We need a small fan-and-filter unit to stand beside ventilated balance enclosures in labs that weigh fine, potent powders. It pulls air out of the enclosure through a short 100 mm hose, catches the powder and blows clean air into the room or into another 100 mm hose. The enclosure's opening is 0.1 m², and the air through it has to be set on site to between 0.3 and 0.4 m/s. A technician does that once, and users shouldn't be able to knock it. Buyers want H14 filtration, and any leak on the dirty side must go inward. Filters get changed without tools, with nowhere for powder to lodge above them. Fingers must not reach the fan, even with the filters out (ISO 13857).

It has to fit a space 360 mm wide, 430 mm deep and 580 mm high, counting everything that sticks out of it but not the hoses. One person has to lift it, so 20 kg at most. Give each hose at least 40 mm to grip. Someone sits next to it all day, so aim for 55 dBA at a metre. It runs indoors on 230 V, 50 Hz with an ordinary detachable mains lead, and gets wiped with a damp cloth.

We'll build about 500 a year, and I want it out of the works for €450 in parts and labour. We're a sheet-metal shop: no money for moulds or press tools on this one, and our press brake can't get inside a tall closed box.

The designer's answer:

**What the enclosure asks of the air**

At 0.4 m/s the 0.1 m² opening takes 0.04 m³/s, or 144 m³/h; at 0.3 m/s it takes 108. The fan must hold the upper figure against hose, filters and guards. The other load is the force that keeps the filter's seals shut.

**Keeping powder on one side, in a small footprint**

A standard H14 cassette, 305 × 305 × 110 mm, sets the plan size. It lies flat above the blower, and air passes downward. The cabinet is 320 mm square and the lid 326 mm.

| Choice | Taken | Alternative and why it loses |
|---|---|---|
| Fan position | After the filter | Before it, the fan gets dirty and pressurises the powder side, so leaks go outward |
| Arrangement | Flat cassette over blower | Side by side, 305 + 244 mm of scroll = 549 mm, over both 360 and 430. An upright cassette could fit, but its loaded face can shed powder when released |
| Wheel | Forward-curved, in a scroll | A free backward-curved wheel, with a pressure coefficient near 1, needs about 28 m/s at the tip for 480 Pa; this one runs at 18 |
| Speed setting | AC motor with triac control | An electronically commutated fan costs more; a damper leaves the motor at full speed and noise |
| Skin | Coated mild steel | Stainless costs more, and damp wiping doesn't need it |
| Cabinet wall | Two U-shaped halves | A single wrap closes round the brake's ram |

**Clamping the filter without tools**

The lid does the clamping. A pressure frame under its top pushes on the upper gasket, the cassette pushes on the lower one, and a fixed seat takes the load. Each gasket is 5 mm closed-cell foam, 8 mm wide, squeezed to 3.4 mm (32%). Its area is 305² − 289² = 9,500 mm²; at 25 kPa that takes 238 N. Two catalogue toggle latches pull 108 N each and the lid weighs about 30 N: 246 N in all. That is only 3% over, on a nominal foam stiffness, and a low cassette weakens the pull. The squeeze with the stiffest foam and the lowest cassette has to be worked out before release.

The latches have spring loops, 108 N at 3 mm of stretch. A rigid latch would lose its pull as the foam settles; these follow it. A tall cassette can raise the pull to 130 N, so the seat must carry 2 × 130 + about 40 N of weight, or 300 N.

The pressure frame is an upright collar, so no ledge above the filter faces up to catch powder. An open hem round the cabinet's rim funnels the cassette in, with 1.1 mm to spare on each side.

Only 18 mm of the cassette stands above the rim, too little for a sure grip, and dropped, it would spill potent powder. So it comes with two lifting straps, flat loops of 12 mm polyester webbing bonded to the left and right of its frame, 3 mm above the rim and clear of the gaskets. Each is bonded over 80 mm, which leaves 133 mm free. Round four fingers 80 mm wide it stands (133 − 80) / 2 = 26 mm off the frame; under the lid it lies 5 mm deep in a 9 mm gap.

**Moving the air quietly**

The fan is a bought external-rotor motor with a 160 × 62 mm wheel, about 2,100 rpm. Its tip speed is π × 0.16 × 35 = 17.6 m/s. I estimate 175 m³/h against 480 Pa with clean filters, still to be tested.

We make the scroll ourselves, so that its outlet meets the exhaust where the cabinet has room. The wheel clears the tongue by 11 mm, and the gap opens to 53 mm at the outlet side. The wheel drops in through a 164 mm hole; a spun ring then narrows the inlet to the wheel's 132 mm eye, 2.1 mm above it.

Four slots hang the blower on studs under the deck. It goes up with its outlet seal clear of the wall, then slides 4 mm forward to squeeze that seal from 8 to 5.5 mm. Spacers 5 mm long set the inlet seal to 3.5 mm.

**Keeping fingers out**

The deck above the wheel has 164 square holes of 8 mm. Its underside is 16.5 mm above the blades, where the standard asks for 15. The exhaust guard has 36 holes of 9 mm, over 50 mm from the wheel against 25 asked. Its 2,900 mm² makes the air run at 0.04 / 0.0029 = 14 m/s, which costs fan pressure.

**Setting the speed once**

A potentiometer with a slotted shaft takes a screwdriver, and gives a passing hand little to turn. The motor draws at least 240 / 230 = 1.04 A; a bought C14 entry module holds the switch and a 2 A fuse. Board and run capacitor hang under the scroll, reached by removing the base.

**Sheet work at 500 a year**

Standard punches, a laser and a brake need no new press tools. Skins are 1.2 mm: 2 mm on walls and lid would add 0.71 m² × 0.8 mm × 7.85 = 4.5 kg and pass 20 kg.

| Pieces | Material | Process | What it asks of the shape |
|---|---|---|---|
| Front and rear shells | DC01, 1.2 mm | Turret punch, fold, weld, powder coat | Corner reliefs; forms clear of bends |
| Lid, pressure frame | DC01, 1.2 mm | Laser, fold, weld, coat | Inside radius of one thickness |
| Fan deck, filter seat, scroll bottom | DC01, 1.5 mm | Laser, fold, weld, coat | Same; pans 0.4 mm under the cabinet's inside |
| Scroll top; outlet flange, base plate | DC01, 1.5 mm; 2 mm | Laser, coat; scroll pieces welded | Clinch nuts, not threads in sheet |
| Spigots, scroll wrapper | DC01, 1.2 mm | Laser, roll, weld, coat | Radii of eight thicknesses or more |
| Inlet ring | DC01, 1.5 mm | Spin, cut out, drill, coat | 6 mm mouth radius |
| Seals | Closed-cell EPDM foam | Steel-rule die | Webs wider than the foam is thick |
| Speed board | FR4, 1.6 mm | Etch, drill, solder | Room round the screws |

Bought: fan, cassette with its straps, prefilter pad, latches and keepers, entry module, potentiometer, capacitor, feet and fasteners.

**Order of assembly**

1. Press in the clinch parts. Weld the exhaust spigot to the front shell, set deck and seat against half-shears in the walls, and weld the shells round them. Coat, then seal the joints.
2. Weld spigot, keepers and pressure frame to the lid; coat and seal.
3. Rivet on the latches; fit the potentiometer, entry module and earth wires.
4. Weld and coat the scroll, then add motor, ring and seals.
5. Turn the cabinet over, hang the blower, fit board and capacitor, and wire up.
6. Screw on base and feet, turn it upright, lower in the cassette by its straps, tuck them flat beside it, lay on the pad and latch the lid.

**Check against the brief**

| Target | Verdict |
|---|---|
| 360 × 430 × 580 mm | Met: 326 wide; 320 + 50 spigot + 18.5 rear latch = 389 deep; 520 high |
| 20 kg | Estimated at 17.3 kg; to be weighed |
| 100 mm hose, 40 mm grip | Met: 98 mm outside; 46 mm at the inlet, 50 at the exhaust |
| 0.3 to 0.4 m/s, set on site | Setting to be tested, at both ends of the range; warning of a fall below 0.3 as the filters load: missed |
| Setting can't be knocked | To be tested: the slotted shaft stands only 3 mm past its bush, but friction alone holds it |
| Damp wiping | Met for the powder-coated skins and stainless latches; the power inlet isn't sealed, so unplug it first |
| H14, leaks inward | Cassette is rated H14 and the dirty side is under suction; installed seal to be leak-tested |
| Filter change without tools, no ledges | Met: two latches, lift-off lid, upright collar, straps on the cassette |
| Fingers, ISO 13857 | Met at both guards |
| 55 dBA | To be tested |
| 230 V, detachable lead | Met: C14 inlet and 230 V motor; earth resistance to be tested |
| 500 a year, no moulds or press tools, brake limit | Met; the foam needs steel-rule dies and the inlet ring a spinning former |
| €450 | Not costed; coated steel, the AC fan and catalogue latches serve it |

Weak spots I accept, save the air reserve, the missing switch and the straps, which need a change:

- The reserve is about 20% with clean filters, and loading eats into it. The speed is set only once, so the enclosure could fall below 0.3 m/s unseen while someone weighs potent powder. That need is missed. An airflow alarm on the clean side must sound before the flow drops to 108 m³/h, so the technician has to set the air nearer to 144. Its sensor, trip point, supply and sounder are still to be worked out, and it adds to the cost.
- The blower is mounted without rubber, which may cost noise. If the unit tests above 55 dBA, it needs rubber mounts or a silencer in an exhaust hose, as one on the spigot would outgrow the 430 mm depth.
- The lid has no switch, so the fan can run open; the fixed grille is the protection for fingers. With the cassette out, though, powder that falls in would be blown into the room. A switch must stop the fan unless a cassette is seated.
- The cassette's straps have to be tucked down before the lid goes on. One left across the upper gasket would let in room air and take that flow from the enclosure. An alarm on the clean side would count that air too and stay silent, so the cassette needs fasteners that hold the straps down.
- One latch is at the rear, so the unit needs reach behind it.

The model that follows doesn't have the alarm, the cassette switch or the strap fasteners yet; they must be in and tested before release. The straps' bond must pass a lifting test by then too.

design.py (build123d, millimetres) builds the pieces and their assembly, and ends with product, the parts list, where each made piece names the folder of its shop programs. Its other words: bodies: what moves as one, the first standing still; joins: how the copies of a body hold; joints: a tree, each at 0 in the pose drawn; holds_by: the pair that keeps a setting, or hand, or load; stops: copies that meet at the end of a range; followers: pushed along until they touch; springs: their two ends; cables: drawn only; order: each copy with the way it comes from, and how far; show: about six seconds of the product at work; comes_out: pulls right out; in_place: wound, tied or threaded where it sits; yearly: how many are made in a year; spec: the ratings, loads, sizes and flows of such a product. Part 1 of 2:

FILE: design.py
"""Fan and HEPA filter unit for a weighing enclosure."""
from math import atan2, cos, degrees, hypot, radians, sin, sqrt, tan

from build123d import *


# Sheet; every fold but the hem has an inside radius of one thickness
SKIN, PLATE, THICK, LATCH_T = 1.2, 1.5, 2, 1
CORNER_GAP = 0.2  # a folded pan keeps this gap and a corner relief, which weld or sealant closes
BEAD = 1.5  # sealant laps a pan by this much
M3_CLEAR, M4_CLEAR, M8_CLEAR = 3.2, 4.5, 8.5
M4_CLINCH, M6_CLINCH, M3_STANDOFF, M4_STUD = 5.4, 8.7, 4.2, 4  # holes for clinch parts

# Cabinet; heights count from its bottom edge, which stands BOTTOM above the floor
BODY, BOTTOM = 320, 22
BODY_H, FLANGE, WALL_FLANGE, RELIEF = 380, 20, 15, 3
INSIDE = BODY - 2 * SKIN
PAN = INSIDE - 0.4  # deck and seat, with room for the scatter of their folds
PEG_D, PEG_H, PEG_Y = 5, 0.7, 120  # half-shears in the side walls set deck and seat level for welding
HEM_ANGLE, HEM_R, HEM_LEG, HEM_FROM, HEM_TO = 165, 0.6, 11, 15, 120  # the rim funnels the cassette to within 1 of centre
DIMPLE_D, DIMPLE_H, DIMPLE_AT, DIMPLE_Z = 4, 1.2, 138, 374  # they centre the coated lid within 0.5
BASE = 318
BASE_SCREW_X, BASE_SCREW_Y = (-150, 0, 150), 152
FOOT_D, FOOT_PITCH = 40, 256
SPIGOT_D, SPIGOT_L = 98, 50  # takes 100 mm hose
SPIGOT_PLAY = 0.4  # for a rolled tube in the lid's hole
EXHAUST = (108.5, 81)
GUARD_HOLE, GUARD_PITCH, GUARD_COUNT = 9, 11, 6
LID, LID_H, INLET_H = 326, 87, 46
LID_EDGE = 365  # the latched height; undone, the gaskets lift the lid by 3

# Filters and seals; a seal is drawn at its free thickness, and stands into its neighbours by its squeeze
FOAM, SQUEEZED = 5, 3.4  # 32%, under the 240 N of both latches and the lid
INLET_GAP, OUTLET_FOAM, OUTLET_GAP = 3.5, 8, 5.5  # the fan's seals: 30% and 31%
FILTER, FILTER_H, FILTER_RIM, PACK_RECESS, PLEATS = 305, 110, 15, 5, 27
FILTER_TOP, GASKET_W, PAD_T = 400, 8, 10
STRAP_L, STRAP_W, STRAP_T, STRAP_OUT, STRAP_DROP = 100, 12, 1, 5, 15  # the cassette's lifting loops, 3 above the rim
COLLAR, COLLAR_BRIM, COLLAR_LUG, COLLAR_OPENING = 282, 312, 18, 250  # the pressure frame
FILTER_OPENING = FILTER - 2 * FILTER_RIM
FILTER_Z = FILTER_TOP - FILTER_H
SEAT_Z, LID_TOP = FILTER_Z - SQUEEZED, LID_EDGE + LID_H
COLLAR_H = LID_TOP - SKIN - FILTER_TOP - SQUEEZED

# Blower, about the impeller's axis; it draws about 175 m3/h against the 480 Pa of hose, clean filters and guards
FAN, SCROLL_Z, SCROLL_H = (15, -25), 42, 94
IMPELLER_D, IMPELLER_EYE, IMPELLER_H, IMPELLER_Z, BLADES = 160, 132, 62, 22, 36
MOTOR_D, STATOR_D, MOTOR_PCD, LEAD_BOSS_D, LEAD_BOSS_H, LEAD_PITCH = 92, 76, 58, 24, 6, 10
SCROLL_X, SCROLL_R1, SCROLL_R2, TONGUE_R, TONGUE_ANGLE, SCROLL_FLAT = 133, 121, 95, 10, 120, 3
SCROLL_LAND, MOUTH_X, FAN_HOLE, RING_PCD, FAN_SEAL_D, FAN_SEAL_BORE = 6, 44, 164, 184, 174, 154
RING_D, RING_THROAT, RING_R, RING_CORNER = 200, 132, 6, 3
OUTLET, OUTLET_RIM = 76, 10
FAN_GUARD_HOLE, FAN_GUARD_PITCH = 8, 10  # 18 from the blades, where ISO 13857 asks for 15
MOUNTS, MOUNT_LAND, MOUNT_SLIDE, SOCKET_ROOM = ((-88, -92), (34, -105), (112, 100), (-88, 100)), 14, 4, 16  # studs under the deck
SPACER_L = PLATE + INLET_GAP
DECK_Z = SCROLL_Z + SCROLL_H + PLATE + SPACER_L
MOUTH_Y = -INSIDE / 2 + OUTLET_GAP + THICK - FAN[1]

# Electrics
MODULE, MODULE_W, MODULE_H, BEZEL = (-110.5, 31.5), 78, 39, 3
MODULE_BODY, MODULE_CUTOUT, MODULE_GRIP = (72, 33, 30), (72.4, 33.4), 1.35  # the grip takes the coated wall
SOCKET, PIN_PITCH, EARTH_RISE = (-19.5, 1.5), 14, 4  # IEC 60320 C14
FUSE_X, ROCKER_X, ROCKER_THROW, TAB_END = 6, 26, 14, 39
LABEL, LABEL_W, LABEL_H = (-111, 66), 68, 28
POT, POT_BUSH, POT_BUSH_L, POT_SHAFT, POT_SHAFT_L = (-129, 121.5), 10, 7, 6, 10  # bush M10 x 0.75
POT_NUT, POT_NUT_H = 14, 2.5
POT_D, POT_DEPTH, POT_LUG_PITCH, POT_LUG_DROP = 24, 12, 7.5, 20
POT_FLAT, POT_PLAY = 4.2, 0.2  # a flat on the bush keys it in a D hole
EARTHS, BASE_EARTH = ((-125, -60), (-125, -35), (-125, -10)), (-100, 90)  # studs for supply, motor and base plate
LUG_L, LUG_T, WASHER_T, PLAIN_T = 12, 0.8, 0.5, 0.8
SCROLL_CLIPS, WALL_CLIP, CLIP_EYE = ((-62, 40), (-62, -40)), (-70, 75), 5.5

# Board and capacitor hang under the scroll, where the base plate uncovers them
BOARD, BOARD_W, BOARD_H, BOARD_T, BOARD_PITCH, BOARD_STANDOFF = (12, 68), 105, 65, 1.6, (95, 55), 10
TERMINALS, TERMINAL_PITCH = {"J1": (-34, -25), "J2": (-16, -25), "J3": (22, -25)}, 7.5  # mains, motor, speed
TEST_PAD, TEST_PITCH, TEST_HOLE = (12, 23), 7, 1.6
CAPACITOR_D, CAPACITOR_H, CAPACITOR_TABS, CAPACITOR_DROP = 30, 55, 12, 18.5
BRACKET_X, BRACKET_W, BRACKET_H = -119, 30, 32  # the capacitor's tab

# Bought spring toggle latch and its keeper; "out" counts from the cabinet wall, z from the lid's edge
LEVER_W, LEVER_CHEEK, LEVER_DIP, TONGUE_W, TONGUE_FLAT = 15.5, -20.5, 35, 12, 1.2
LEVER_OUT, LEVER_OPEN, LID_LIFT = 18.5, 120, 100  # open, the crossbar passes 9 above its keeper
PIN_Z = -17
PIVOT_OUT, PIVOT_Z, EYE_BOSS = 12, -3, 3.5  # shut, the cross pin lies under the pivot, 7 to 9 degrees past centre
PIVOT_D = 3
LATCH_BASE_W, LATCH_BASE_END, RIVET_D, RIVET_Z = 11.7, -27, 3, (-10, -22)
LIP_W = 15
LIP_FLARE, LIP_OUT, LIP_ROOT = 25, 6.6, -4.5
PIN_D, NECK_D, PIN_PLAY, PIN_SHOULDERS, NECK_L, HEAD_D, HEAD_H = 2.5, 2, 0.2, 17, 1.6, 3.4, 0.6
LOOP_L, SPRING_X, SPRING_D, SPRING_L, SPRING_WIRE, SPRING_TURNS = 36, 13, 8.4, 18, 1.3, 8
STRETCH = 3  # a shut latch pulls with 108 N, and a thumb shuts it with 15
WIRE, EYE_ANGLE, WIRE_LEAD, CRANK_ANGLE = 1.5, 285, 6.3, 60
WIRE_R, HOOK_TAIL = 1.8, 3
KEEPER_W, KEEPER_TOP = 16, 26.5
KEEPER_SHELF = 2.5
EYE_X = (PIN_SHOULDERS + NECK_L) / 2
SPRING_END = (LOOP_L - SPRING_L) / 2
SPRING_PITCH, SPRING_SOLID = (SPRING_L - SPRING_WIRE) / SPRING_TURNS, (SPRING_TURNS + 1) * SPRING_WIRE
BAR_OUT, BAR_Z = (LID - BODY) / 2 + 2 * PLATE + KEEPER_SHELF, PIN_Z + LOOP_L + STRETCH  # the crossbar in its keeper

UP = (Align.CENTER, Align.CENTER, Align.MIN)
DOWN = (Align.CENTER, Align.CENTER, Align.MAX)
SIDE = Plane(origin=(0, 0, 0), x_dir=(0, -1, 0), z_dir=(-1, 0, 0))  # sketches in (out, z)


def folded(start, heading, moves, t):
    """Section of a strip, along its right-hand face; a move is a length or (degrees left, inside radius)."""
    at, way = Vector(start), Vector(1, 0).rotate(Axis.Z, heading)
    with BuildSketch() as section:
        with BuildLine():
            for move in moves:
                if isinstance(move, tuple):
                    angle, radius = move
                    edge = JernArc(at, way, radius + t * (angle > 0), angle)
                else:
                    edge = Line(at, at + way * move)
                at, way = edge @ 1, edge % 1
            offset(amount=t, side=Side.LEFT)
        make_face()
    return section.sketch


def pan(size, height, t, lapped=False):
    """Square pan with four walls folded up; lapped front and back walls cover the edges of the others."""
    flat, wall = size - 4 * t, height - 2 * t
    with BuildPart() as part:
        for plane, reach in ((Plane.XZ, t - CORNER_GAP), (Plane.YZ, 2 * t if lapped else t - CORNER_GAP)):
            with BuildSketch(plane):
                add(folded((-size / 2, height), -90, [wall, (90, t), flat, (90, t), wall], t))
            extrude(amount=flat / 2, both=True)
            with BuildSketch(plane):
                with Locations((0, height - wall / 2)), GridLocations(size - t, 0, 2, 1):
                    Rectangle(t, wall)
            extrude(amount=flat / 2 + reach, both=True)
    return part.part


def half_shell():
    """Half of the cabinet's wall, with bottom flanges for the base, an open hem inside its rim and holes for a latch."""
    # The halves meet in a butt weld down the middle of each side
    half, fold = BODY / 2, 2 * SKIN
    flange = folded((half - FLANGE, 0), 0, [FLANGE - fold, (90, SKIN), fold], SKIN)
    hem = folded((half, BODY_H), 90, [(HEM_ANGLE, HEM_R), HEM_LEG], SKIN)
    dimples = [Plane((side * x, -y, DIMPLE_Z), z_dir=way) for side in (-1, 1)
               for x, y, way in ((DIMPLE_AT, half, (0, -1, 0)), (half, DIMPLE_AT, (side, 0, 0)))]
    pegs = [Plane((side * half, -PEG_Y, z), z_dir=(-side, 0, 0)) for side in (-1, 1)
            for z in (DECK_Z + WALL_FLANGE + PEG_D / 2, SEAT_Z - WALL_FLANGE - PEG_D / 2)]
    with BuildPart() as shell:
        with BuildSketch():
            add(folded((-half, 0), -90, [half - fold, (90, SKIN), BODY - 2 * fold, (90, SKIN), half - fold], SKIN))
        extrude(amount=BODY_H)
        with Locations((0, -half)):  # corner reliefs
            Box(BODY, 2 * fold, fold + SKIN, align=UP, mode=Mode.SUBTRACT)
        Box(BODY, 2 * (half - FLANGE), fold + SKIN, align=UP, mode=Mode.SUBTRACT)
        for section, front, start, end in ((flange, half - fold - SKIN / 3, 0, half - FLANGE - RELIEF), (hem, HEM_TO, HEM_FROM, HEM_TO)):
            with BuildSketch(SIDE):
                add(section)
            extrude(amount=front, both=True)
            with BuildSketch(Plane.XZ.offset(start)):
                add(section)
                mirror(about=Plane.YZ)
            extrude(amount=end - start)
        with Locations(dimples):
            Cone(DIMPLE_D / 2 + DIMPLE_H, DIMPLE_D / 2, DIMPLE_H, align=UP)
            with Locations((0, 0, -SKIN)):
                Cone(DIMPLE_D / 2 + DIMPLE_H, DIMPLE_D / 2, DIMPLE_H, align=UP, mode=Mode.SUBTRACT)
        with Locations(pegs):
            Cylinder(PEG_D / 2, SKIN + PEG_H, align=UP)
            Cylinder(PEG_D / 2, PEG_H, align=UP, mode=Mode.SUBTRACT)
        with BuildSketch():
            with Locations([(x, -BASE_SCREW_Y) for x in BASE_SCREW_X]):
                Circle(M4_CLINCH / 2)
        extrude(amount=SKIN, mode=Mode.SUBTRACT)
        with BuildSketch(Plane.XZ.offset(half)):
            with Locations([(0, LID_EDGE + z) for z in RIVET_Z]):
                Circle(M3_CLEAR / 2)
        extrude(amount=-SKIN, mode=Mode.SUBTRACT)
    return shell.part


def pot_bush(play=0):
    with BuildSketch() as bush:
        Circle(POT_BUSH / 2 + play)
        split(bisect_by=Plane.XZ.offset(POT_FLAT + play), keep=Keep.BOTTOM)
    return bush.sketch


def make_front_shell():
    with BuildPart() as shell:
        add(half_shell())
        with BuildSketch(Plane.XZ.offset(BODY / 2)):
            with Locations(EXHAUST), GridLocations(GUARD_PITCH, GUARD_PITCH, GUARD_COUNT, GUARD_COUNT):
                RectangleRounded(GUARD_HOLE, GUARD_HOLE, 0.6)
            with Locations(MODULE):
                Rectangle(*MODULE_CUTOUT)
            with Locations(POT):
                add(pot_bush(POT_PLAY))
        extrude(amount=-SKIN, mode=Mode.SUBTRACT)
    return shell.part


def make_rear_shell():
    with BuildPart() as shell:
        add(half_shell(), rotation=(0, 0, 180))
    return shell.part


def make_fan_deck():  # its grille keeps fingers out of the impeller while the filters are out
    count, reach = FAN_SEAL_BORE // FAN_GUARD_PITCH + 1, FAN_SEAL_BORE / 2 - FAN_GUARD_HOLE / sqrt(2)
    grille = [at for at in GridLocations(FAN_GUARD_PITCH, FAN_GUARD_PITCH, count, count) if at.position.length < reach]
    with BuildPart() as deck:
        add(pan(PAN, WALL_FLANGE, PLATE))
        with BuildSketch():
            with Locations(FAN):
                with Locations(grille):
                    Rectangle(FAN_GUARD_HOLE, FAN_GUARD_HOLE)
                with Locations(*MOUNTS):
                    Circle(M4_STUD / 2)
            with Locations(*EARTHS):
                Circle(M4_STUD / 2)
        extrude(amount=PLATE, mode=Mode.SUBTRACT)
    return deck.part


def make_filter_seat():  # it is fitted with its walls down
    with BuildPart() as seat:
        add(pan(PAN, WALL_FLANGE, PLATE))
        with BuildSketch():
            RectangleRounded(FILTER_OPENING, FILTER_OPENING, 10)
        extrude(amount=PLATE, mode=Mode.SUBTRACT)
    return seat.part


def make_base_plate():
    with BuildPart() as base:
        with BuildSketch():
            RectangleRounded(BASE, BASE, 3)
            with Locations([(x, y) for x in BASE_SCREW_X for y in (-BASE_SCREW_Y, BASE_SCREW_Y)]):
                Circle(M4_CLEAR / 2, mode=Mode.SUBTRACT)
            with GridLocations(FOOT_PITCH, FOOT_PITCH, 2, 2):
                Circle(M6_CLINCH / 2, mode=Mode.SUBTRACT)
            with Locations(BASE_EARTH):
                Circle(M4_STUD / 2, mode=Mode.SUBTRACT)
        extrude(amount=THICK)
    return base.part


def make_spigot():
    with BuildPart() as spigot:
        with BuildSketch():
            Circle(SPIGOT_D / 2)
            Circle(SPIGOT_D / 2 - SKIN, mode=Mode.SUBTRACT)
        extrude(amount=SPIGOT_L)
    return spigot.part


def make_lid():
    with BuildPart() as lid:
        add(pan(LID, LID_H, SKIN, lapped=True))
        Hole((SPIGOT_D + SPIGOT_PLAY) / 2)
    return lid.part


def make_pressure_frame():
    """An upright collar under the lid's top, with no ledge for powder; its brim presses the gasket, and corner lugs centre it."""
    t, lugs = SKIN, LID - 2 * SKIN - 1
    with BuildPart() as frame:
        add(pan(COLLAR, COLLAR_H - 2 * t, t))
        with BuildSketch(Plane.XZ, Plane.YZ):
            add(folded((COLLAR / 2, COLLAR_H - 2 * t), 90, [(-90, t), t], t))
            mirror(about=Plane.YZ)
        extrude(amount=COLLAR / 2 - 2 * t, both=True)
        with BuildSketch(Plane.XY.offset(COLLAR_H)):
            Rectangle(COLLAR_BRIM, COLLAR_BRIM)
            with GridLocations(lugs - COLLAR_LUG, lugs - COLLAR_LUG, 2, 2):
                RectangleRounded(COLLAR_LUG, COLLAR_LUG, 2)
            Rectangle(COLLAR + 2 * t, COLLAR + 2 * t, mode=Mode.SUBTRACT)
            with GridLocations(0, COLLAR + 2 * t - CORNER_GAP, 1, 2):  # the brim's four joints are welded and dressed flat
                Rectangle(lugs, CORNER_GAP, mode=Mode.SUBTRACT)
        extrude(amount=-t)
        with BuildSketch():
            RectangleRounded(COLLAR_OPENING, COLLAR_OPENING, 10)
        extrude(amount=t, mode=Mode.SUBTRACT)
    return frame.part


def make_filter_gasket():
    with BuildPart() as gasket:
        with BuildSketch():
            RectangleRounded(FILTER, FILTER, 3)
            RectangleRounded(FILTER - 2 * GASKET_W, FILTER - 2 * GASKET_W, 3, mode=Mode.SUBTRACT)
        extrude(amount=FOAM)
    return gasket.part


def scroll_section():
    """A two-centre spiral from the outlet's far side round to the tongue, and back out to the mouth."""
    a = radians(TONGUE_ANGLE)
    tongue_y = -SCROLL_FLAT * (1 + cos(a)) - (SCROLL_R2 + TONGUE_R + SKIN) * sin(a)
    return folded((SCROLL_X + SKIN, MOUTH_Y), 90, [-MOUTH_Y, (180, SCROLL_R1), SCROLL_FLAT, (TONGUE_ANGLE, SCROLL_R2),
                                                   SCROLL_FLAT, (-TONGUE_ANGLE, TONGUE_R), tongue_y - MOUTH_Y], SKIN)


def make_scroll_wrapper():
    with BuildPart() as wrapper:
        extrude(scroll_section(), SCROLL_H, dir=(0, 0, 1))
    return wrapper.part


def scroll_plate():
    """The scroll's outline, with a land for the weld."""
    right, big = SCROLL_X + SCROLL_LAND, SCROLL_R1 + SCROLL_LAND
    small = SCROLL_R2 + 2 * SCROLL_LAND
    with BuildSketch() as plate:
        with BuildLine():
            side = Line((right, MOUTH_Y), (right, 0))
            back = JernArc(side @ 1, side % 1, big, 180)
            front = JernArc(back @ 1, back % 1, small, 90)
            Polyline(front @ 1, (MOUTH_X, -small), (MOUTH_X, MOUTH_Y), side @ 0)
        make_face()
    return plate.sketch


def make_scroll_top():
    """Its slots go over the deck's studs with the outlet seal clear of the wall; pushed to their ends, it squeezes that seal."""
    with BuildPart() as top:
        with BuildSketch():
            Polygon(*MOUNTS, align=None)
            offset(amount=MOUNT_LAND)
            add(scroll_plate())
            Circle(FAN_HOLE / 2, mode=Mode.SUBTRACT)
            with PolarLocations(RING_PCD / 2, 4, 45):
                Circle(M4_CLINCH / 2, mode=Mode.SUBTRACT)
            with Locations(*MOUNTS), Locations((0, -MOUNT_SLIDE / 2)):
                SlotCenterToCenter(MOUNT_SLIDE, M4_CLEAR, rotation=90, mode=Mode.SUBTRACT)
        extrude(amount=PLATE)
    return top.part


def make_scroll_bottom():  # it carries motor, board and capacitor
    root = BRACKET_X + 2 * PLATE
    with BuildPart() as bottom:
        with BuildSketch():
            add(scroll_plate())
            Rectangle(-root, BRACKET_W, align=(Align.MAX, Align.CENTER))
            Circle(LEAD_BOSS_D / 2 + 0.3, mode=Mode.SUBTRACT)
            with PolarLocations(MOTOR_PCD / 2, 4, 45):
                Circle(M4_CLEAR / 2, mode=Mode.SUBTRACT)
            with Locations(BOARD), GridLocations(*BOARD_PITCH, 2, 2):
                Circle(M3_STANDOFF / 2, mode=Mode.SUBTRACT)
            with Locations(*MOUNTS):
                Circle(SOCKET_ROOM / 2, mode=Mode.SUBTRACT)
        extrude(amount=PLATE)
        with BuildSketch(Plane.XZ):
            add(folded((root, PLATE), 180, [(90, PLATE), BRACKET_H - 2 * PLATE], PLATE))
        extrude(amount=BRACKET_W / 2, both=True)
        with BuildSketch(Plane.YZ.offset(BRACKET_X)), Locations((0, -CAPACITOR_DROP)):
            Circle(M8_CLEAR / 2)
        extrude(amount=PLATE, mode=Mode.SUBTRACT)
    return bottom.part


def make_outlet_flange():
    rim, top = OUTLET / 2 + OUTLET_RIM, DECK_Z - BEAD - EXHAUST[1] - 0.5
    with BuildPart() as flange:
        with BuildSketch():
            with Locations((0, (top - rim) / 2)):
                RectangleRounded(2 * rim, top + rim, 3)
            RectangleRounded(OUTLET, OUTLET, 3, mode=Mode.SUBTRACT)
        extrude(amount=THICK)
    return flange.part


def make_outlet_seal():
    with BuildPart() as seal:
        with BuildSketch():
            RectangleRounded(OUTLET + 2 * OUTLET_RIM, OUTLET + 2 * OUTLET_RIM, 3)
            RectangleRounded(OUTLET, OUTLET, 3, mode=Mode.SUBTRACT)
        extrude(amount=OUTLET_FOAM)
    return seal.part


def make_inlet_seal():
    with BuildPart() as seal:
        with BuildSketch():
            Circle(FAN_SEAL_D / 2)
            Circle(FAN_SEAL_BORE / 2, mode=Mode.SUBTRACT)
        extrude(amount=FOAM)
    return seal.part


def make_inlet_ring():  # a bell mouth, its flange on z = 0
    flange = (RING_D - RING_THROAT) / 2 - RING_R - PLATE
    with BuildPart() as ring:
        with BuildSketch(Plane.XZ):
            add(folded((RING_D / 2, PLATE), 180, [flange, (90, RING_R), (-90, RING_CORNER)], PLATE))
        revolve(axis=Axis.Z)
        Hole(RING_THROAT / 2)  # the spun bottom is cut out flush with the throat
        with PolarLocations(RING_PCD / 2, 4, 45):
            Hole(M4_CLEAR / 2)
    return ring.part


def make_speed_board():
    with BuildPart() as board:
        with BuildSketch():
            Rectangle(BOARD_W, BOARD_H)
            with GridLocations(*BOARD_PITCH, 2, 2):
                Circle(M3_CLEAR / 2, mode=Mode.SUBTRACT)
            with Locations(TEST_PAD), Locations((0, 0), (0, -TEST_PITCH)):
                Circle(TEST_HOLE / 2, mode=Mode.SUBTRACT)
        extrude(amount=BOARD_T)
    return board.part


# Bought units
def make_keeper():
    """A foot that is set flush with the lid's edge, a shelf for the crossbar and a tongue that keeps it there."""
    shelf = BAR_Z - PIN_D / 2
    with BuildPart() as keeper:
        with BuildSketch(SIDE):
            add(folded((PLATE, 0), 90, [shelf - 2 * PLATE, (-90, PLATE), KEEPER_SHELF, (90, PLATE), KEEPER_TOP - shelf - PLATE], PLATE))
        extrude(amount=KEEPER_W / 2, both=True)
        fillet(keeper.edges().filter_by(Axis.Y).group_by(Axis.Z)[-1], 1)
    return keeper.part

def make_latch_base():
    """A channel whose walls stop the shut lever's cross pin; its flared lip guides the keeper in and stops the open lever."""
    t, web, wall = LATCH_T, LATCH_BASE_W - 4 * LATCH_T, PIVOT_OUT - PIN_D / 2
    ear_root, pivot = LIP_ROOT - t, (PIVOT_OUT, PIVOT_Z)
    with BuildPart() as base:
        with BuildSketch(SIDE):
            add(folded((LIP_OUT, 0), 90, [1, (-LIP_FLARE, 2), 3], t))
        extrude(amount=LIP_W / 2, both=True)
        fillet(base.faces().sort_by(Axis.Z)[-1].edges().sort_by(SortBy.LENGTH)[:2], 2.8)
        with BuildSketch(SIDE):
            add(folded((t, ear_root), 90, [t, (-90, t), LIP_OUT - 4 * t, (90, t), 2 * t], t))
        extrude(amount=web / 2, both=True)
        with BuildSketch(Plane.XY.offset(LATCH_BASE_END)):
            add(folded((LATCH_BASE_W / 2, -wall), 90, [wall - 2 * t, (90, t), web, (90, t), wall - 2 * t], t))
        extrude(amount=ear_root - LATCH_BASE_END)
        with BuildSketch(SIDE.offset(LATCH_BASE_W / 2), SIDE.offset(t - LATCH_BASE_W / 2)):
            Polygon((3 * t, ear_root), (wall, ear_root - 8), (PIVOT_OUT + 3, PIVOT_Z - 1.5), pivot, align=None)
            with Locations(pivot):
                Circle(EYE_BOSS)
                Circle((PIVOT_D + PIN_PLAY) / 2, mode=Mode.SUBTRACT)
        extrude(amount=-t)
        with BuildSketch(Plane.XZ):
            with Locations([(0, z) for z in RIVET_Z]):
                Circle(M3_CLEAR / 2)
        extrude(amount=t, mode=Mode.SUBTRACT)
    return base.part

def make_latch_lever():
    """A channel with a turned-in top edge and a dished thumb tongue."""
    t, web, cheek = PLATE, LEVER_W - 4 * PLATE, PIVOT_OUT - EYE_BOSS
    leg = LEVER_OUT - cheek - 2 * t
    with BuildPart() as lever:
        with BuildSketch(SIDE):
            add(folded((LEVER_OUT - t, LEVER_CHEEK), -90, [t / 2, (-LEVER_DIP, t), 3.5, (50, 4), TONGUE_FLAT], t))
        extrude(amount=TONGUE_W / 2, both=True)
        tip = lever.faces().sort_by(Axis.Z)[0]
        with Locations(Plane(tip.center(), x_dir=tip.normal_at(), z_dir=tip.normal_at().cross(Vector(1, 0, 0)))):
            Cylinder(TONGUE_W / 2, t, 180, rotation=(0, 0, -90), align=(Align.CENTER, Align.MIN, Align.CENTER))
        with BuildSketch(SIDE):
            add(folded((LEVER_OUT, PIVOT_Z), 90, [0.3, (30, t), t], t))
        extrude(amount=LEVER_W / 2 - t / 2, both=True)
        with BuildSketch(Plane.XY.offset(LEVER_CHEEK)):
            add(folded((-LEVER_W / 2, -cheek), -90, [leg, (90, t), web, (90, t), leg], t))
        extrude(amount=PIVOT_Z - LEVER_CHEEK)
        with BuildSketch(SIDE.offset(LEVER_W / 2), SIDE.offset(t - LEVER_W / 2)):
            with Locations((PIVOT_OUT, PIVOT_Z)):
                Circle(EYE_BOSS)
        extrude(amount=-t)
        for z, d in ((PIN_Z, PIN_D + PIN_PLAY), (PIVOT_Z, PIVOT_D)):
            with Locations(Plane((0, -PIVOT_OUT, z), z_dir=(1, 0, 0))):
                Hole(d / 2)
    return lever.part


def turned(*steps):
    """A pin along z, from steps of (diameter, from, to)."""
    with BuildPart() as pin:
        for d, start, end in steps:
            with Locations((0, 0, start)):
                Cylinder(d / 2, end - start, align=UP)
    return pin.part


def make_cross_pin():
    end = PIN_SHOULDERS / 2 + NECK_L
    return turned((PIN_D, -PIN_SHOULDERS / 2, PIN_SHOULDERS / 2), (NECK_D, -end, end),
                  (HEAD_D, -end - HEAD_H, -end), (HEAD_D, end, end + HEAD_H))


def wire_path(hand):
    """An eye, a crank that seats the spring's near end, and a hook over its far end."""
    a, crank = radians(CRANK_ANGLE), SPRING_X - EYE_X
    slope = (crank - 2 * WIRE_R * (1 - cos(a))) / sin(a)
    hook_z = SPRING_PITCH / 4 + WIRE_R - WIRE / 2 - SPRING_END - SPRING_L
    with BuildLine(Plane.YZ) as eye:
        CenterArc((0, 0), WIRE_R, EYE_ANGLE, -EYE_ANGLE)
    with BuildLine(Plane.XZ.offset(-WIRE_R)) as shank:
        lead = Line((0, 0), (0, -WIRE_LEAD))
        out = JernArc(lead @ 1, lead % 1, WIRE_R, hand * CRANK_ANGLE)
        slant = PolarLine(out @ 1, slope, direction=out % 1)
        back = JernArc(slant @ 1, slant % 1, WIRE_R, -hand * CRANK_ANGLE)
        Line(back @ 1, (hand * crank, hook_z))
    with BuildLine(Plane.YZ.offset(hand * crank)) as hook:
        bend = CenterArc((2 * WIRE_R, hook_z), WIRE_R, 180, 180)
        PolarLine(bend @ 1, HOOK_TAIL, 90)
    return Wire([*eye.edges(), *shank.edges(), *hook.edges()])


def draw_wire(hand):
    path = wire_path(hand)
    with BuildPart() as wire:
        with BuildSketch(Plane(path @ 0, z_dir=path % 0)):
            Circle(WIRE / 2)
        sweep(path=path)
    return wire.part


def make_left_draw_wire():
    return draw_wire(-1)


def make_right_draw_wire():
    return draw_wire(1)


def make_latch_spring():
    with BuildPart() as spring:
        with BuildLine():
            coil = Helix(SPRING_PITCH, SPRING_L - SPRING_WIRE, (SPRING_D - SPRING_WIRE) / 2, (0, 0, SPRING_WIRE / 2))
        with BuildSketch(Plane(coil @ 0, z_dir=coil % 0)):
            Circle(SPRING_WIRE / 2)
        sweep(is_frenet=True)
    return spring.part


def make_motor():  # the stator, with its leads in a boss underneath
    with BuildPart() as motor:
        Cylinder(STATOR_D / 2, 54, align=UP)
        Cylinder(6, 60, align=UP)
        Cylinder(LEAD_BOSS_D / 2, LEAD_BOSS_H, align=DOWN)
        with GridLocations(LEAD_PITCH, LEAD_PITCH, 2, 2):
            Cylinder(1.2, LEAD_BOSS_H + 4, align=DOWN)
        with PolarLocations(MOTOR_PCD / 2, 4, 45):
            Cylinder(2, 10, align=UP, mode=Mode.SUBTRACT)
    return motor.part


def make_impeller():  # the rotor bell with its forward-curved wheel
    with BuildPart() as wheel:
        with Locations((0, 0, 12)):
            Cylinder(MOTOR_D / 2, 50, align=UP)
        fillet(wheel.edges().sort_by(Axis.Z)[-1], 8)
        with Locations((0, 0, IMPELLER_Z)):
            Cylinder(IMPELLER_D / 2, 1, align=UP)
        with BuildSketch(Plane.XY.offset(IMPELLER_Z)):
            with PolarLocations(IMPELLER_EYE / 2, BLADES):
                add(folded((0.5, 0), 25, [1, (-85, 8), 1], 0.8))
        extrude(amount=IMPELLER_H)
        with BuildSketch(Plane.XY.offset(IMPELLER_Z + IMPELLER_H)):
            Circle(IMPELLER_D / 2)
            Circle(IMPELLER_D / 2 - 8, mode=Mode.SUBTRACT)
        extrude(amount=-1)
        Cylinder(STATOR_D / 2 + 2, 56, align=UP, mode=Mode.SUBTRACT)
        Cylinder(6.05, 60, align=UP, mode=Mode.SUBTRACT)
    return wheel.part


def make_filter_frame():
    with BuildPart() as frame:
        with BuildSketch():
            Rectangle(FILTER, FILTER)
            Rectangle(FILTER_OPENING, FILTER_OPENING, mode=Mode.SUBTRACT)
        extrude(amount=FILTER_H)
    return frame.part


def make_hepa_filter():  # the pleated pack
    pitch, depth = FILTER_OPENING / PLEATS, FILTER_H - 2 * PACK_RECESS
    with BuildPart() as pack:
        Box(FILTER_OPENING, FILTER_OPENING, depth, align=UP)
        with Locations((0, 0, 3)), GridLocations(pitch, 0, PLEATS, 1):
            Box(pitch / 3, FILTER_OPENING - 10, depth, align=UP, mode=Mode.SUBTRACT)
        with GridLocations(pitch, 0, PLEATS - 1, 1):
            Box(pitch / 3, FILTER_OPENING - 10, depth - 3, align=UP, mode=Mode.SUBTRACT)
    return pack.part


def make_lifting_strap():
    """A flat loop of webbing; the middle of its inner side, on x = 0, is bonded to the cassette's frame."""
    with BuildPart() as strap:
        with BuildSketch():
            with Locations((STRAP_OUT / 2, 0)):
                SlotCenterToCenter(STRAP_L, STRAP_OUT, rotation=90)
                SlotCenterToCenter(STRAP_L, STRAP_OUT - 2 * STRAP_T, rotation=90, mode=Mode.SUBTRACT)
        extrude(amount=STRAP_W)
    return strap.part


def make_prefilter():
    with BuildPart() as pad:
        Box(FILTER_OPENING, FILTER_OPENING, PAD_T, align=UP)
    return pad.part


LIVE, NEUTRAL = [(SOCKET[0] + side * PIN_PITCH / 2, SOCKET[1]) for side in (-1, 1)]  # C14, earth up: live on the left
GROUND = (SOCKET[0], SOCKET[1] + EARTH_RISE)


def make_entry_module():
    """C14 inlet, fuse drawer and switch pocket in one snap-in housing; z points out of the wall."""
    with BuildPart() as module:
        Box(MODULE_W, MODULE_H, BEZEL, align=UP)
        fillet(module.edges().group_by(Axis.Z)[-1], 0.8)
        Box(*MODULE_BODY, align=DOWN)
        with BuildSketch(Plane.XZ):  # snap tabs
            edge = MODULE_BODY[0] / 2
            Polygon((edge, -MODULE_GRIP), (edge, -8), (edge + 0.8, -MODULE_GRIP), align=None)
            mirror(about=Plane.YZ)
        extrude(amount=6, both=True)
        with BuildSketch(Plane.XY.offset(BEZEL)) as socket:
            with Locations((SOCKET[0], SOCKET[1] + 1)):
                Rectangle(24.5, 16.5)
            chamfer(socket.vertices().group_by(Axis.Y)[-1], 4.5)
        extrude(amount=-17, mode=Mode.SUBTRACT)
        with BuildSketch(Plane.XY.offset(BEZEL)):
            with Locations((FUSE_X, 0)):
                Rectangle(15, 29)
                Rectangle(14, 28, mode=Mode.SUBTRACT)
            with Locations((FUSE_X, 11)):
                Rectangle(6, 2)
        extrude(amount=-2, mode=Mode.SUBTRACT)
        with Locations((ROCKER_X, 0, BEZEL)):
            Box(13, 22, 9, align=DOWN, mode=Mode.SUBTRACT)
        with Locations(LIVE, NEUTRAL, GROUND):
            Box(2, 4, TAB_END, align=DOWN, mode=Mode.SUBTRACT)
    return module.part


def make_mains_pin():
    with BuildPart() as pin:
        with Locations((0, 0, -2)):
            Box(2, 4, TAB_END - 2, align=DOWN)
    return pin.part


def make_earth_pin():
    with BuildPart() as pin:
        with Locations((0, 0, 1)):
            Box(2, 4, TAB_END + 1, align=DOWN)
    return pin.part


def make_rocker():
    with BuildPart() as rocker:
        with BuildSketch(Plane.YZ):
            Polygon((-10, -1), (0, -3), (10, -1), (10, 6), (0, 3.5), (-10, 3.5), align=None)
        extrude(amount=6.4, both=True)
    return rocker.part


def make_potentiometer():
    """Its shoulder lies on z = 0, on a toothed washer inside the wall."""
    with BuildPart() as pot:
        Cylinder(POT_D / 2, POT_DEPTH, align=DOWN)
        with Locations((0, 0, -POT_DEPTH + 2)), GridLocations(POT_LUG_PITCH, 0, 3, 1):
            Box(3, POT_LUG_DROP, 0.6, align=(Align.CENTER, Align.MAX, Align.CENTER))
        extrude(pot_bush(), POT_BUSH_L)
        Cylinder(POT_SHAFT / 2 + 0.03, POT_BUSH_L, align=UP, mode=Mode.SUBTRACT)
    return pot.part


def make_adjuster_shaft():
    with BuildPart() as shaft:
        Cylinder(POT_SHAFT / 2, POT_SHAFT_L, align=UP)
        chamfer(shaft.edges().sort_by(Axis.Z)[-1], 0.3)
        with Locations((0, 0, POT_SHAFT_L)):
            Box(POT_SHAFT, 1, 1.5, align=DOWN, mode=Mode.SUBTRACT)
    return shaft.part


def hexagon(flats, bore, height):
    with BuildPart() as nut:
        with BuildSketch():
            RegularPolygon(flats / 2, 6, major_radius=False)
            Circle(bore / 2, mode=Mode.SUBTRACT)
        extrude(amount=height)
    return nut.part


def make_panel_nut():
    with BuildPart() as nut:
        add(hexagon(POT_NUT, POT_BUSH, POT_NUT_H))
        Cone(POT_NUT / 2 + POT_NUT_H / tan(radians(30)), POT_NUT / 2 - 0.1, POT_NUT_H, align=UP, mode=Mode.INTERSECT)
    return nut.part


def tube(outer, bore, start, end):
    with BuildPart() as ring:
        add(turned((outer, start, end)))
        Hole(bore / 2)
    return ring.part


def lock_nut(flats, bore, height, overall):
    return hexagon(flats, bore, height) + tube(0.9 * flats, bore, height, overall)


def make_label():
    with BuildPart() as label:
        with BuildSketch():
            RectangleRounded(LABEL_W, LABEL_H, 1)
        extrude(amount=0.2)
    return label.part


def make_foot():
    height = BOTTOM - THICK
    with BuildPart() as foot:
        with BuildSketch(Plane.XZ):
            Polygon((0, 0), (FOOT_D / 2, 0), (FOOT_D / 2, 3), (10, 12), (10, height), (0, height), align=None)
        revolve(axis=Axis.Z)
        Cylinder(3, height + 8, align=UP)  # M6 stud
    return foot.part


def make_capacitor():
    with BuildPart() as can:
        Cylinder(CAPACITOR_D / 2, CAPACITOR_H, align=DOWN)
        Cylinder(4, 12, align=UP)
        with GridLocations(CAPACITOR_TABS, 0, 2, 1):
            Box(0.8, 6.3, CAPACITOR_H + 9, align=DOWN)
    return can.part


def make_ring_terminal():
    with BuildPart() as lug:
        with BuildSketch():
            Circle(4)
            Rectangle(LUG_L, 4, align=(Align.MIN, Align.CENTER))
            Circle(2.15, mode=Mode.SUBTRACT)
        extrude(amount=LUG_T)
    return lug.part


def make_cable_clip():
    with BuildPart() as clip:
        Box(19, 19, 1.5, align=UP)
        with BuildSketch(Plane.YZ), Locations((0, CLIP_EYE)):
            Circle(5)
            Circle(3.6, mode=Mode.SUBTRACT)
        extrude(amount=3, both=True)
    return clip.part


def make_cabinet_sealant():
    """A bead in the groove between a pan and the walls round it; it fills the pan's corner reliefs."""
    inner = PAN - 4 * PLATE - 2 * BEAD
    with BuildPart() as bead:
        with BuildSketch(Plane.XY.offset(PLATE)):
            RectangleRounded(INSIDE, INSIDE, SKIN)
            Rectangle(inner, inner, mode=Mode.SUBTRACT)
        extrude(amount=-PLATE - BEAD)
        add(pan(PAN, WALL_FLANGE, PLATE), mode=Mode.SUBTRACT)
    return bead.part


def make_lid_sealant():  # round the edge of the pressure frame's opening, in plain view from below
    with BuildPart() as bead:
        with BuildSketch():
            RectangleRounded(COLLAR_OPENING, COLLAR_OPENING, 10)
            offset(amount=-2 * BEAD, mode=Mode.SUBTRACT)
        extrude(amount=SKIN + BEAD)
    return bead.part


def pan_screw(d, length, head, height):
    with BuildPart() as screw:
        add(turned((d, -length, 0), (head, 0, height)))
        fillet(screw.edges().sort_by(Axis.Z)[-1], height / 2)
        with Locations((0, 0, height)), PolarLocations(0, 2, angular_range=180):
            Box(head / 2, head / 9, height / 2, align=DOWN, mode=Mode.SUBTRACT)
    return screw.part


def make_rivet():
    grip = SKIN + LATCH_T
    with BuildPart() as rivet:
        add(turned((RIVET_D, -grip, 0), (5.2, 0, 1.8), (5.2, -grip - 1.8, -grip)))
        fillet([rivet.edges().filter_by(GeomType.CIRCLE).sort_by(Axis.Z)[end] for end in (0, -1)], 1.7)
    return rivet.part


# Places
CABINET = Pos(0, 0, BOTTOM)
FLIP, ACROSS = Rot(180, 0, 0), Rot(0, 90, 0)
FRONT = CABINET * Plane.XZ.offset(BODY / 2).location
BLOWER = CABINET * Pos(*FAN, SCROLL_Z)
DECK = CABINET * Pos(0, 0, DECK_Z)
ENTRY = FRONT * Pos(*MODULE)
SEAT = CABINET * Pos(0, 0, SEAT_Z) * FLIP
FRAME = CABINET * Pos(0, 0, LID_TOP - SKIN) * FLIP
ADJUSTER = FRONT * Pos(*POT, -SKIN - WASHER_T)
LEFT_WALL = CABINET * Plane.YZ.offset(-BODY / 2).location
RING = BLOWER * Pos(0, 0, SCROLL_H + PLATE)
BOARD_SEAT = BLOWER * Pos(*BOARD) * Rot(0, 180, 0)
CAPACITOR = BLOWER * Pos(BRACKET_X + PLATE, 0, -PLATE - CAPACITOR_DROP) * Rot(0, -90, 90)
CLIPS = [*[BLOWER * Pos(*at, -PLATE) * FLIP for at in SCROLL_CLIPS], LEFT_WALL * Pos(*WALL_CLIP, SKIN)]
STUDS = [*[DECK * Pos(*at) * FLIP * Rot(0, 0, turn) for at, turn in zip(EARTHS, (90, -90, -90))], CABINET * Pos(*BASE_EARTH)]
LATCHES = [CABINET * Rot(0, 0, turn) * Pos(0, -BODY / 2, LID_EDGE) for turn in (0, 180)]
LOOPS = [latch * Pos(0, -PIVOT_OUT, PIN_Z) for latch in LATCHES]
LOOP_ENDS = [loop * end for loop in LOOPS for end in (Pos(), Pos(0, 0, -LOOP_L) * FLIP)]
BASE_SCREWS = [CABINET * Pos(x, y) for y in (-BASE_SCREW_Y, BASE_SCREW_Y) for x in BASE_SCREW_X]
FEET = GridLocations(FOOT_PITCH, FOOT_PITCH, 2, 2).locations
FAN_STUDS = [DECK * Pos(*FAN) * Pos(*at) * FLIP for at in MOUNTS]
RING_SCREWS = [RING * at for at in PolarLocations(RING_PCD / 2, 4, 45)]
MOTOR_SCREWS = [BLOWER * at * Pos(0, 0, -PLATE) * FLIP for at in PolarLocations(MOTOR_PCD / 2, 4, 45)]
BOARD_SCREWS = [BOARD_SEAT * at for at in GridLocations(*BOARD_PITCH, 2, 2)]

if __name__ == "__main__":
    spigot, gasket, keeper = make_spigot(), make_filter_gasket(), make_keeper()
    latch_base, lever, spring = make_latch_base(), make_latch_lever(), make_latch_spring()
    pivot_pin, cross_pin, rivet = turned((PIVOT_D, -LEVER_W / 2, LEVER_W / 2)), make_cross_pin(), make_rivet()
    left_wire, right_wire = make_left_draw_wire(), make_right_draw_wire()
    foot, mains_pin, lug = make_foot(), make_mains_pin(), make_ring_terminal()
    base_screw, motor_screw, ring_screw = pan_screw(4, 6, 8, 3.1), pan_screw(4, 8, 8, 3.1), pan_screw(4, 6, 7.6, 2.2)
    m3_screw, wave_washer = pan_screw(3, 6, 5.6, 2.4), tube(7, 3.2, 0, WASHER_T)
    bead, clip, strap = make_cabinet_sealant(), make_cable_clip(), make_lifting_strap()
    m4_clinch = tube(7.9, 4, 0, 2) + tube(M4_CLINCH, 4, -0.9, 0)
    m6_clinch = tube(11, 6, 0, 4) + tube(M6_CLINCH, 6, -0.9, 0)
    fan_stud, spacer, plain_washer = turned((M4_STUD, 0, 15)), tube(8, 4.3, 0, SPACER_L), tube(9, 4.3, 0, PLAIN_T)
    board_standoff = tube(M3_STANDOFF, 3, 0, BOARD_STANDOFF)
    earth_stud, toothed_washer, m4_nut = turned((M4_STUD, 0, 10)), tube(8, 4.3, 0, WASHER_T), lock_nut(7, 4, 3.2, 5)
    assembly = Compound(children=[
        CABINET * make_front_shell(),  # Front shell-1
        CABINET * make_rear_shell(),  # Rear shell-1
        DECK * make_fan_deck(),  # Fan deck-1
        SEAT * make_filter_seat(),  # Filter seat-1
        *[at * bead for at in (DECK, SEAT)],  # Cabinet sealant
        FRONT * Pos(*EXHAUST) * spigot,  # Exhaust spigot-1
        CABINET * Pos(0, 0, -THICK) * make_base_plate(),  # Base plate-1
        *[at * Pos(0, 0, SKIN) * m4_clinch for at in BASE_SCREWS],  # Base nut
        *[at * Pos(0, 0, -THICK) * FLIP * toothed_washer for at in BASE_SCREWS],  # Base washer
        *[at * Pos(0, 0, -THICK - WASHER_T) * FLIP * base_screw for at in BASE_SCREWS],  # Base screw
        *[CABINET * at * m6_clinch for at in FEET],  # Foot nut
        *[at * foot for at in FEET],  # Foot
        CABINET * Pos(0, 0, LID_TOP) * FLIP * make_lid(),  # Lid-1
        CABINET * Pos(0, 0, LID_TOP + INLET_H - SPIGOT_L) * spigot,  # Inlet spigot-1
        FRAME * make_pressure_frame(),  # Pressure frame-1
        FRAME * make_lid_sealant(),  # Lid sealant-1
        *[at * Pos(0, (BODY - LID) / 2) * keeper for at in LATCHES],  # Keeper
        CABINET * Pos(0, 0, FILTER_TOP + SQUEEZED - FOAM) * gasket,  # Filter gasket-1
        CABINET * Pos(0, 0, FILTER_Z - SQUEEZED) * gasket,  # Filter gasket-2
        CABINET * Pos(0, 0, FILTER_Z) * make_filter_frame(),  # Filter frame-1
        CABINET * Pos(0, 0, FILTER_Z + PACK_RECESS) * make_hepa_filter(),  # HEPA filter-1
        *[CABINET * Rot(0, 0, turn) * Pos(FILTER / 2, 0, FILTER_TOP - STRAP_DROP) * strap for turn in (0, 180)],  # Lifting strap
        CABINET * Pos(0, 0, FILTER_TOP - PACK_RECESS) * make_prefilter(),  # Prefilter-1
        *[at * latch_base for at in LATCHES],  # Latch base
        *[at * Pos(0, SKIN, z) * Rot(-90, 0, 0) * rivet for at in LATCHES for z in RIVET_Z],  # Rivet
        *[at * lever for at in LATCHES],  # Latch lever
        *[at * Pos(0, -PIVOT_OUT, PIVOT_Z) * ACROSS * pivot_pin for at in LATCHES],  # Pivot pin
        *[at * ACROSS * cross_pin for at in LOOP_ENDS],  # Cross pin
        *[at * Pos(-EYE_X, 0) * left_wire for at in LOOP_ENDS],  # Left draw wire
        *[at * Pos(EYE_X, 0) * right_wire for at in LOOP_ENDS],  # Right draw wire
        *[at * Pos(x, 0, -SPRING_END - SPRING_L) * spring for at in LOOPS for x in (-SPRING_X, SPRING_X)],  # Latch spring
        BLOWER * Pos(0, 0, -PLATE) * make_scroll_bottom(),  # Scroll bottom-1
        BLOWER * make_scroll_wrapper(),  # Scroll wrapper-1
        BLOWER * Pos(0, 0, SCROLL_H) * make_scroll_top(),  # Scroll top-1

        FRONT * Pos(*EXHAUST, -SKIN - OUTLET_GAP - THICK) * make_outlet_flange(),  # Outlet flange-1
        FRONT * Pos(*EXHAUST, -SKIN / 2 - OUTLET_FOAM) * make_outlet_seal(),  # Outlet seal-1
        RING * make_inlet_ring(),  # Inlet ring-1
        RING * Pos(0, 0, PLATE - (FOAM - INLET_GAP) / 2) * make_inlet_seal(),  # Inlet seal-1
        *[at * Pos(0, 0, -PLATE) * FLIP * m4_clinch for at in RING_SCREWS],  # Ring nut
        *[at * Pos(0, 0, PLATE) * toothed_washer for at in RING_SCREWS],  # Ring washer
        *[at * Pos(0, 0, PLATE + WASHER_T) * ring_screw for at in RING_SCREWS],  # Ring screw
        *[at * Pos(0, 0, -PLATE) * fan_stud for at in FAN_STUDS],  # Fan stud
        *[at * spacer for at in FAN_STUDS],  # Fan spacer
        *[at * Pos(0, 0, SPACER_L + PLATE) * plain_washer for at in FAN_STUDS],  # Fan washer
        *[at * Pos(0, 0, SPACER_L + PLATE + PLAIN_T) * m4_nut for at in FAN_STUDS],  # Fan nut
        BLOWER * make_motor(),  # Motor-1
        BLOWER * make_impeller(),  # Impeller-1
        *[at * toothed_washer for at in MOTOR_SCREWS],  # Motor washer
        *[at * Pos(0, 0, WASHER_T) * motor_screw for at in MOTOR_SCREWS],  # Motor screw
        *[at * clip for at in CLIPS],  # Cable clip
        ENTRY * make_entry_module(),  # Entry module-1
        *[ENTRY * Pos(*at) * mains_pin for at in (LIVE, NEUTRAL)],  # Mains pin
        ENTRY * Pos(*GROUND) * make_earth_pin(),  # Earth pin-1
        ENTRY * Pos(ROCKER_X, 0) * make_rocker(),  # Rocker-1
        FRONT * Pos(*LABEL) * make_label(),  # Label-1
        ADJUSTER * make_potentiometer(),  # Potentiometer-1
        ADJUSTER * make_adjuster_shaft(),  # Adjuster shaft-1
        ADJUSTER * tube(15, POT_BUSH + 0.2, 0, WASHER_T),  # Panel washer-1
        FRONT * Pos(*POT) * make_panel_nut(),  # Panel nut-1
        *[at * board_standoff for at in BOARD_SCREWS],  # Board standoff
        BOARD_SEAT * Pos(0, 0, BOARD_STANDOFF) * make_speed_board(),  # Speed board-1
        *[at * Pos(0, 0, BOARD_STANDOFF + BOARD_T) * wave_washer for at in BOARD_SCREWS],  # Board washer

        *[at * Pos(0, 0, BOARD_STANDOFF + BOARD_T + WASHER_T) * m3_screw for at in BOARD_SCREWS],  # Board screw
        CAPACITOR * make_capacitor(),  # Run capacitor-1
        CAPACITOR * Pos(0, 0, PLATE) * lock_nut(13, 8, 6.8, 9.2),  # Capacitor nut-1
        *[at * Pos(0, 0, -t) * earth_stud for at, t in zip(STUDS, (PLATE, PLATE, PLATE, THICK))],  # Earth stud
        *[at * toothed_washer for at in STUDS],  # Earth washer
        *[at * Pos(0, 0, WASHER_T) * lug for at in STUDS],  # Ring terminal
        *[at * Pos(0, 0, WASHER_T + LUG_T) * m4_nut for at in STUDS],  # Earth nut
    ])

BLUE, CREAM, BLACK = "#bccfe4 paint", "#d2cabd paint", "black paint"
STEEL = "steel DC01"
LATCH_UNIT = "stainless toggle latch with twin-spring loop, 108 N at 3 mm of stretch"
FAN_UNIT = "external-rotor fan motor 230 V 240 W 2100 rpm with 160 x 62 forward-curved impeller and thermal cut-out"
ENTRY_UNIT = "IEC 60320 C14 snap-in power entry module 250 V 10 A with T2A fuse and two-pole rocker switch, for a coated 1.2 mm panel"
POT_UNIT = "panel potentiometer 220k linear 1 W 500 V, M10 x 0.75 bush with flat, 6 mm slotted steel shaft insulated from the track"
FILTER_UNIT = "HEPA filter cassette H14 305 x 305 x 110 with two lifting straps"
TOOTHED, SEALANT = "toothed washer DIN 6798 M4", "polyurethane seam sealant"
X, Y, Z, NEG_X, NEG_Y, NEG_Z = (1, 0, 0), (0, 1, 0), (0, 0, 1), (-1, 0, 0), (0, -1, 0), (0, 0, -1)


def point(place, *at):
    return tuple((place * Pos(*at)).position)


def copies(name, *numbers):
    return [f"{name}-{n}" for n in numbers]


def made(name, material, finish, **more):
    return {name: {"folder": name.lower().replace(" ", "_"), "material": material, "finish": finish, **more}}


def bought(name, what, finish, material, **more):
    return {name: {"bought": what, "finish": finish, "material": material, **more}}


def thread(male, d, pitch, start, end, x=0, y=0):
    return {"male": male, "d": d, "pitch": pitch, "from": [x, y, start], "to": [x, y, end]}


def put(names, way=Z, travel=30, **more):
    return {"put": [names] if isinstance(names, str) else names, "from": way, "travel": travel, **more}


def wire(colour, *through):
    """A 0.75 mm2 mains wire, by (point, direction)."""
    return {"d": 2.4, "finish": f"{colour} plastic", "through": [["cabinet", at, way] for at, way in through]}


def latch_pose(lever, lift=0.0):
    """Both latches with their levers so far open, and the crossbars lift above their keepers."""
    a, crank = radians(lever), PIVOT_Z - PIN_Z
    reach = PIVOT_OUT + crank * sin(a) - BAR_OUT
    rise = BAR_Z + lift - PIVOT_Z + crank * cos(a)
    stretch = max(hypot(reach, rise) - LOOP_L, 0)
    loop = 180 - lever + degrees(atan2(reach, rise if stretch else sqrt(LOOP_L ** 2 - reach ** 2)))
    return both(lever=lever, loop=loop)


def both(**joints):
    return {f"{side} {joint}": value for side in SIDES for joint, value in joints.items()}


def latch(n, side):
    """Bodies, joints, stops, springs and assembly steps of one latch."""
    place, loop, sign = LATCHES[n - 1], LOOPS[n - 1], (1, -1)[n - 1]
    base, lever, pivot = f"Latch base-{n}", f"Latch lever-{n}", f"Pivot pin-{n}"
    pin, bar = copies("Cross pin", 2 * n - 1, 2 * n)
    left, right = copies("Left draw wire", 2 * n - 1, 2 * n), copies("Right draw wire", 2 * n - 1, 2 * n)
    springs, rivets = copies("Latch spring", 2 * n - 1, 2 * n), copies("Rivet", 2 * n - 1, 2 * n)
    outward, inward, leftward = (0, -sign, 0), (0, sign, 0), (-sign, 0, 0)
    return {
        "bodies": {f"{side} lever": [lever, pivot], f"{side} loop": [pin, left[0], right[0], *springs],
                   f"{side} crossbar": [bar, left[1], right[1]]},
        "joints": [
            {"name": f"{side} lever", "type": "hinge", "on": "cabinet", "moves": f"{side} lever", "axis": leftward,
             "at": point(place, 0, -PIVOT_OUT, PIVOT_Z), "range": [0, LEVER_OPEN]},
            {"name": f"{side} loop", "type": "hinge", "on": f"{side} lever", "moves": f"{side} loop", "axis": leftward,
             "at": point(loop), "slack": True},  # a bail that hangs free until it is laid over its keeper
            {"name": f"{side} stretch", "type": "slide", "on": f"{side} loop", "moves": f"{side} crossbar", "axis": NEG_Z,
             "at": point(loop, 0, 0, -LOOP_L / 2), "range": [0, SPRING_L - SPRING_SOLID]}],
        "stops": [{"joint": f"{side} lever", "at": 0, "between": [pin, base]},
                  {"joint": f"{side} lever", "at": LEVER_OPEN, "between": [lever, base]}],
        "followers": [{"joint": f"{side} stretch", "between": [bar, f"Keeper-{n}"], "toward": -1}],
        "springs": [{"copy": spring, "from": [f"{side} loop", point(loop, x, 0, -SPRING_END - SPRING_L)],
                     "to": [f"{side} crossbar", point(loop, x, 0, -SPRING_END)]}
                    for spring, x in zip(springs, (-SPRING_X, SPRING_X))],
        "order": [put([base, lever, pivot, pin, bar, *left, *right, *springs], outward), put(rivets, inward)]}  # set with the lever raised


SIDES = ("front", "rear")
FRONT_LATCH, REAR_LATCH = (latch(n, side) for n, side in enumerate(SIDES, 1))
DECK_STUDS, EARTH_STACK = copies("Earth stud", 1, 2, 3) + copies("Fan stud", 1, 2, 3, 4), ("Earth washer", "Ring terminal", "Earth nut")
MAINS_TABS = [point(ENTRY, *at, -TAB_END) for at in (LIVE, NEUTRAL, GROUND)]
EARTH_LUGS = [point(at, LUG_L / 2, 0, WASHER_T + LUG_T) for at in STUDS]
POT_LUGS = [point(ADJUSTER, x, -POT_LUG_DROP, 2 - POT_DEPTH) for x in (POT_LUG_PITCH, 0)]  # clockwise is faster
CAPACITOR_LUGS = [point(CAPACITOR, x * CAPACITOR_TABS / 2, 0, -CAPACITOR_H - 9) for x in (1, -1)]
MOTOR_LEADS = [point(BLOWER * at, 0, 0, -LEAD_BOSS_H - 4) for at in GridLocations(LEAD_PITCH, LEAD_PITCH, 2, 2)]


def terminal(reference, pin):
    x, y = TERMINALS[reference]
    return point(BOARD_SEAT, x + (pin - 1) * TERMINAL_PITCH, y, BOARD_STANDOFF + BOARD_T + 3)


def clipped(n, across, up):
    return point(CLIPS[n - 1], 0, across, CLIP_EYE + up)


def low(x, y, z):
    return point(CABINET, x, y, z)


product = {
    "name": "Fume extractor unit",
    "yearly": 500,
    "pieces": {
        **made("Front shell", STEEL, BLUE), **made("Rear shell", STEEL, BLUE), **made("Base plate", STEEL, BLUE),
        **made("Fan deck", STEEL, BLUE), **made("Filter seat", STEEL, BLUE),
        **made("Exhaust spigot", STEEL, BLUE, folder="spigot"), **made("Inlet spigot", STEEL, CREAM, folder="spigot"),
        **made("Lid", STEEL, CREAM), **made("Pressure frame", STEEL, CREAM),
        **made("Scroll top", STEEL, BLACK), **made("Scroll bottom", STEEL, BLACK), **made("Scroll wrapper", STEEL, BLACK),
        **made("Outlet flange", STEEL, BLACK), **made("Inlet ring", STEEL, BLACK),
        **made("Filter gasket", "foam", "black foam"),  # all seals: closed-cell EPDM sponge, 25 kPa at a third's squeeze
        **made("Inlet seal", "foam", "black foam"), **made("Outlet seal", "foam", "black foam"),
        **made("Speed board", "FR4", "green plastic"),
        **{name: {"bought": LATCH_UNIT, "finish": "stainless steel", "material": material, "grams": grams} for name, material, grams in (
            ("Latch base", "stainless steel 304", 6), ("Latch lever", "stainless steel 304", 10), ("Pivot pin", "stainless steel 304", 1),
            ("Cross pin", "stainless steel 304", 1), ("Left draw wire", "stainless spring steel 301", 0.6),
            ("Right draw wire", "stainless spring steel 301", 0.6), ("Latch spring", "stainless spring steel 301", 2))},
        **bought("Keeper", "weld-on catch plate for a toggle latch, 16 wide", CREAM, STEEL, grams=6),  # coated with the lid
        **bought("Motor", FAN_UNIT, "aluminium", "aluminium", grams=1400,
                 threads=[thread(False, 4, 0.7, 0, 10, at.position.X, at.position.Y) for at in PolarLocations(MOTOR_PCD / 2, 4, 45)]),
        **bought("Impeller", FAN_UNIT, "zinc steel", "steel", grams=750),
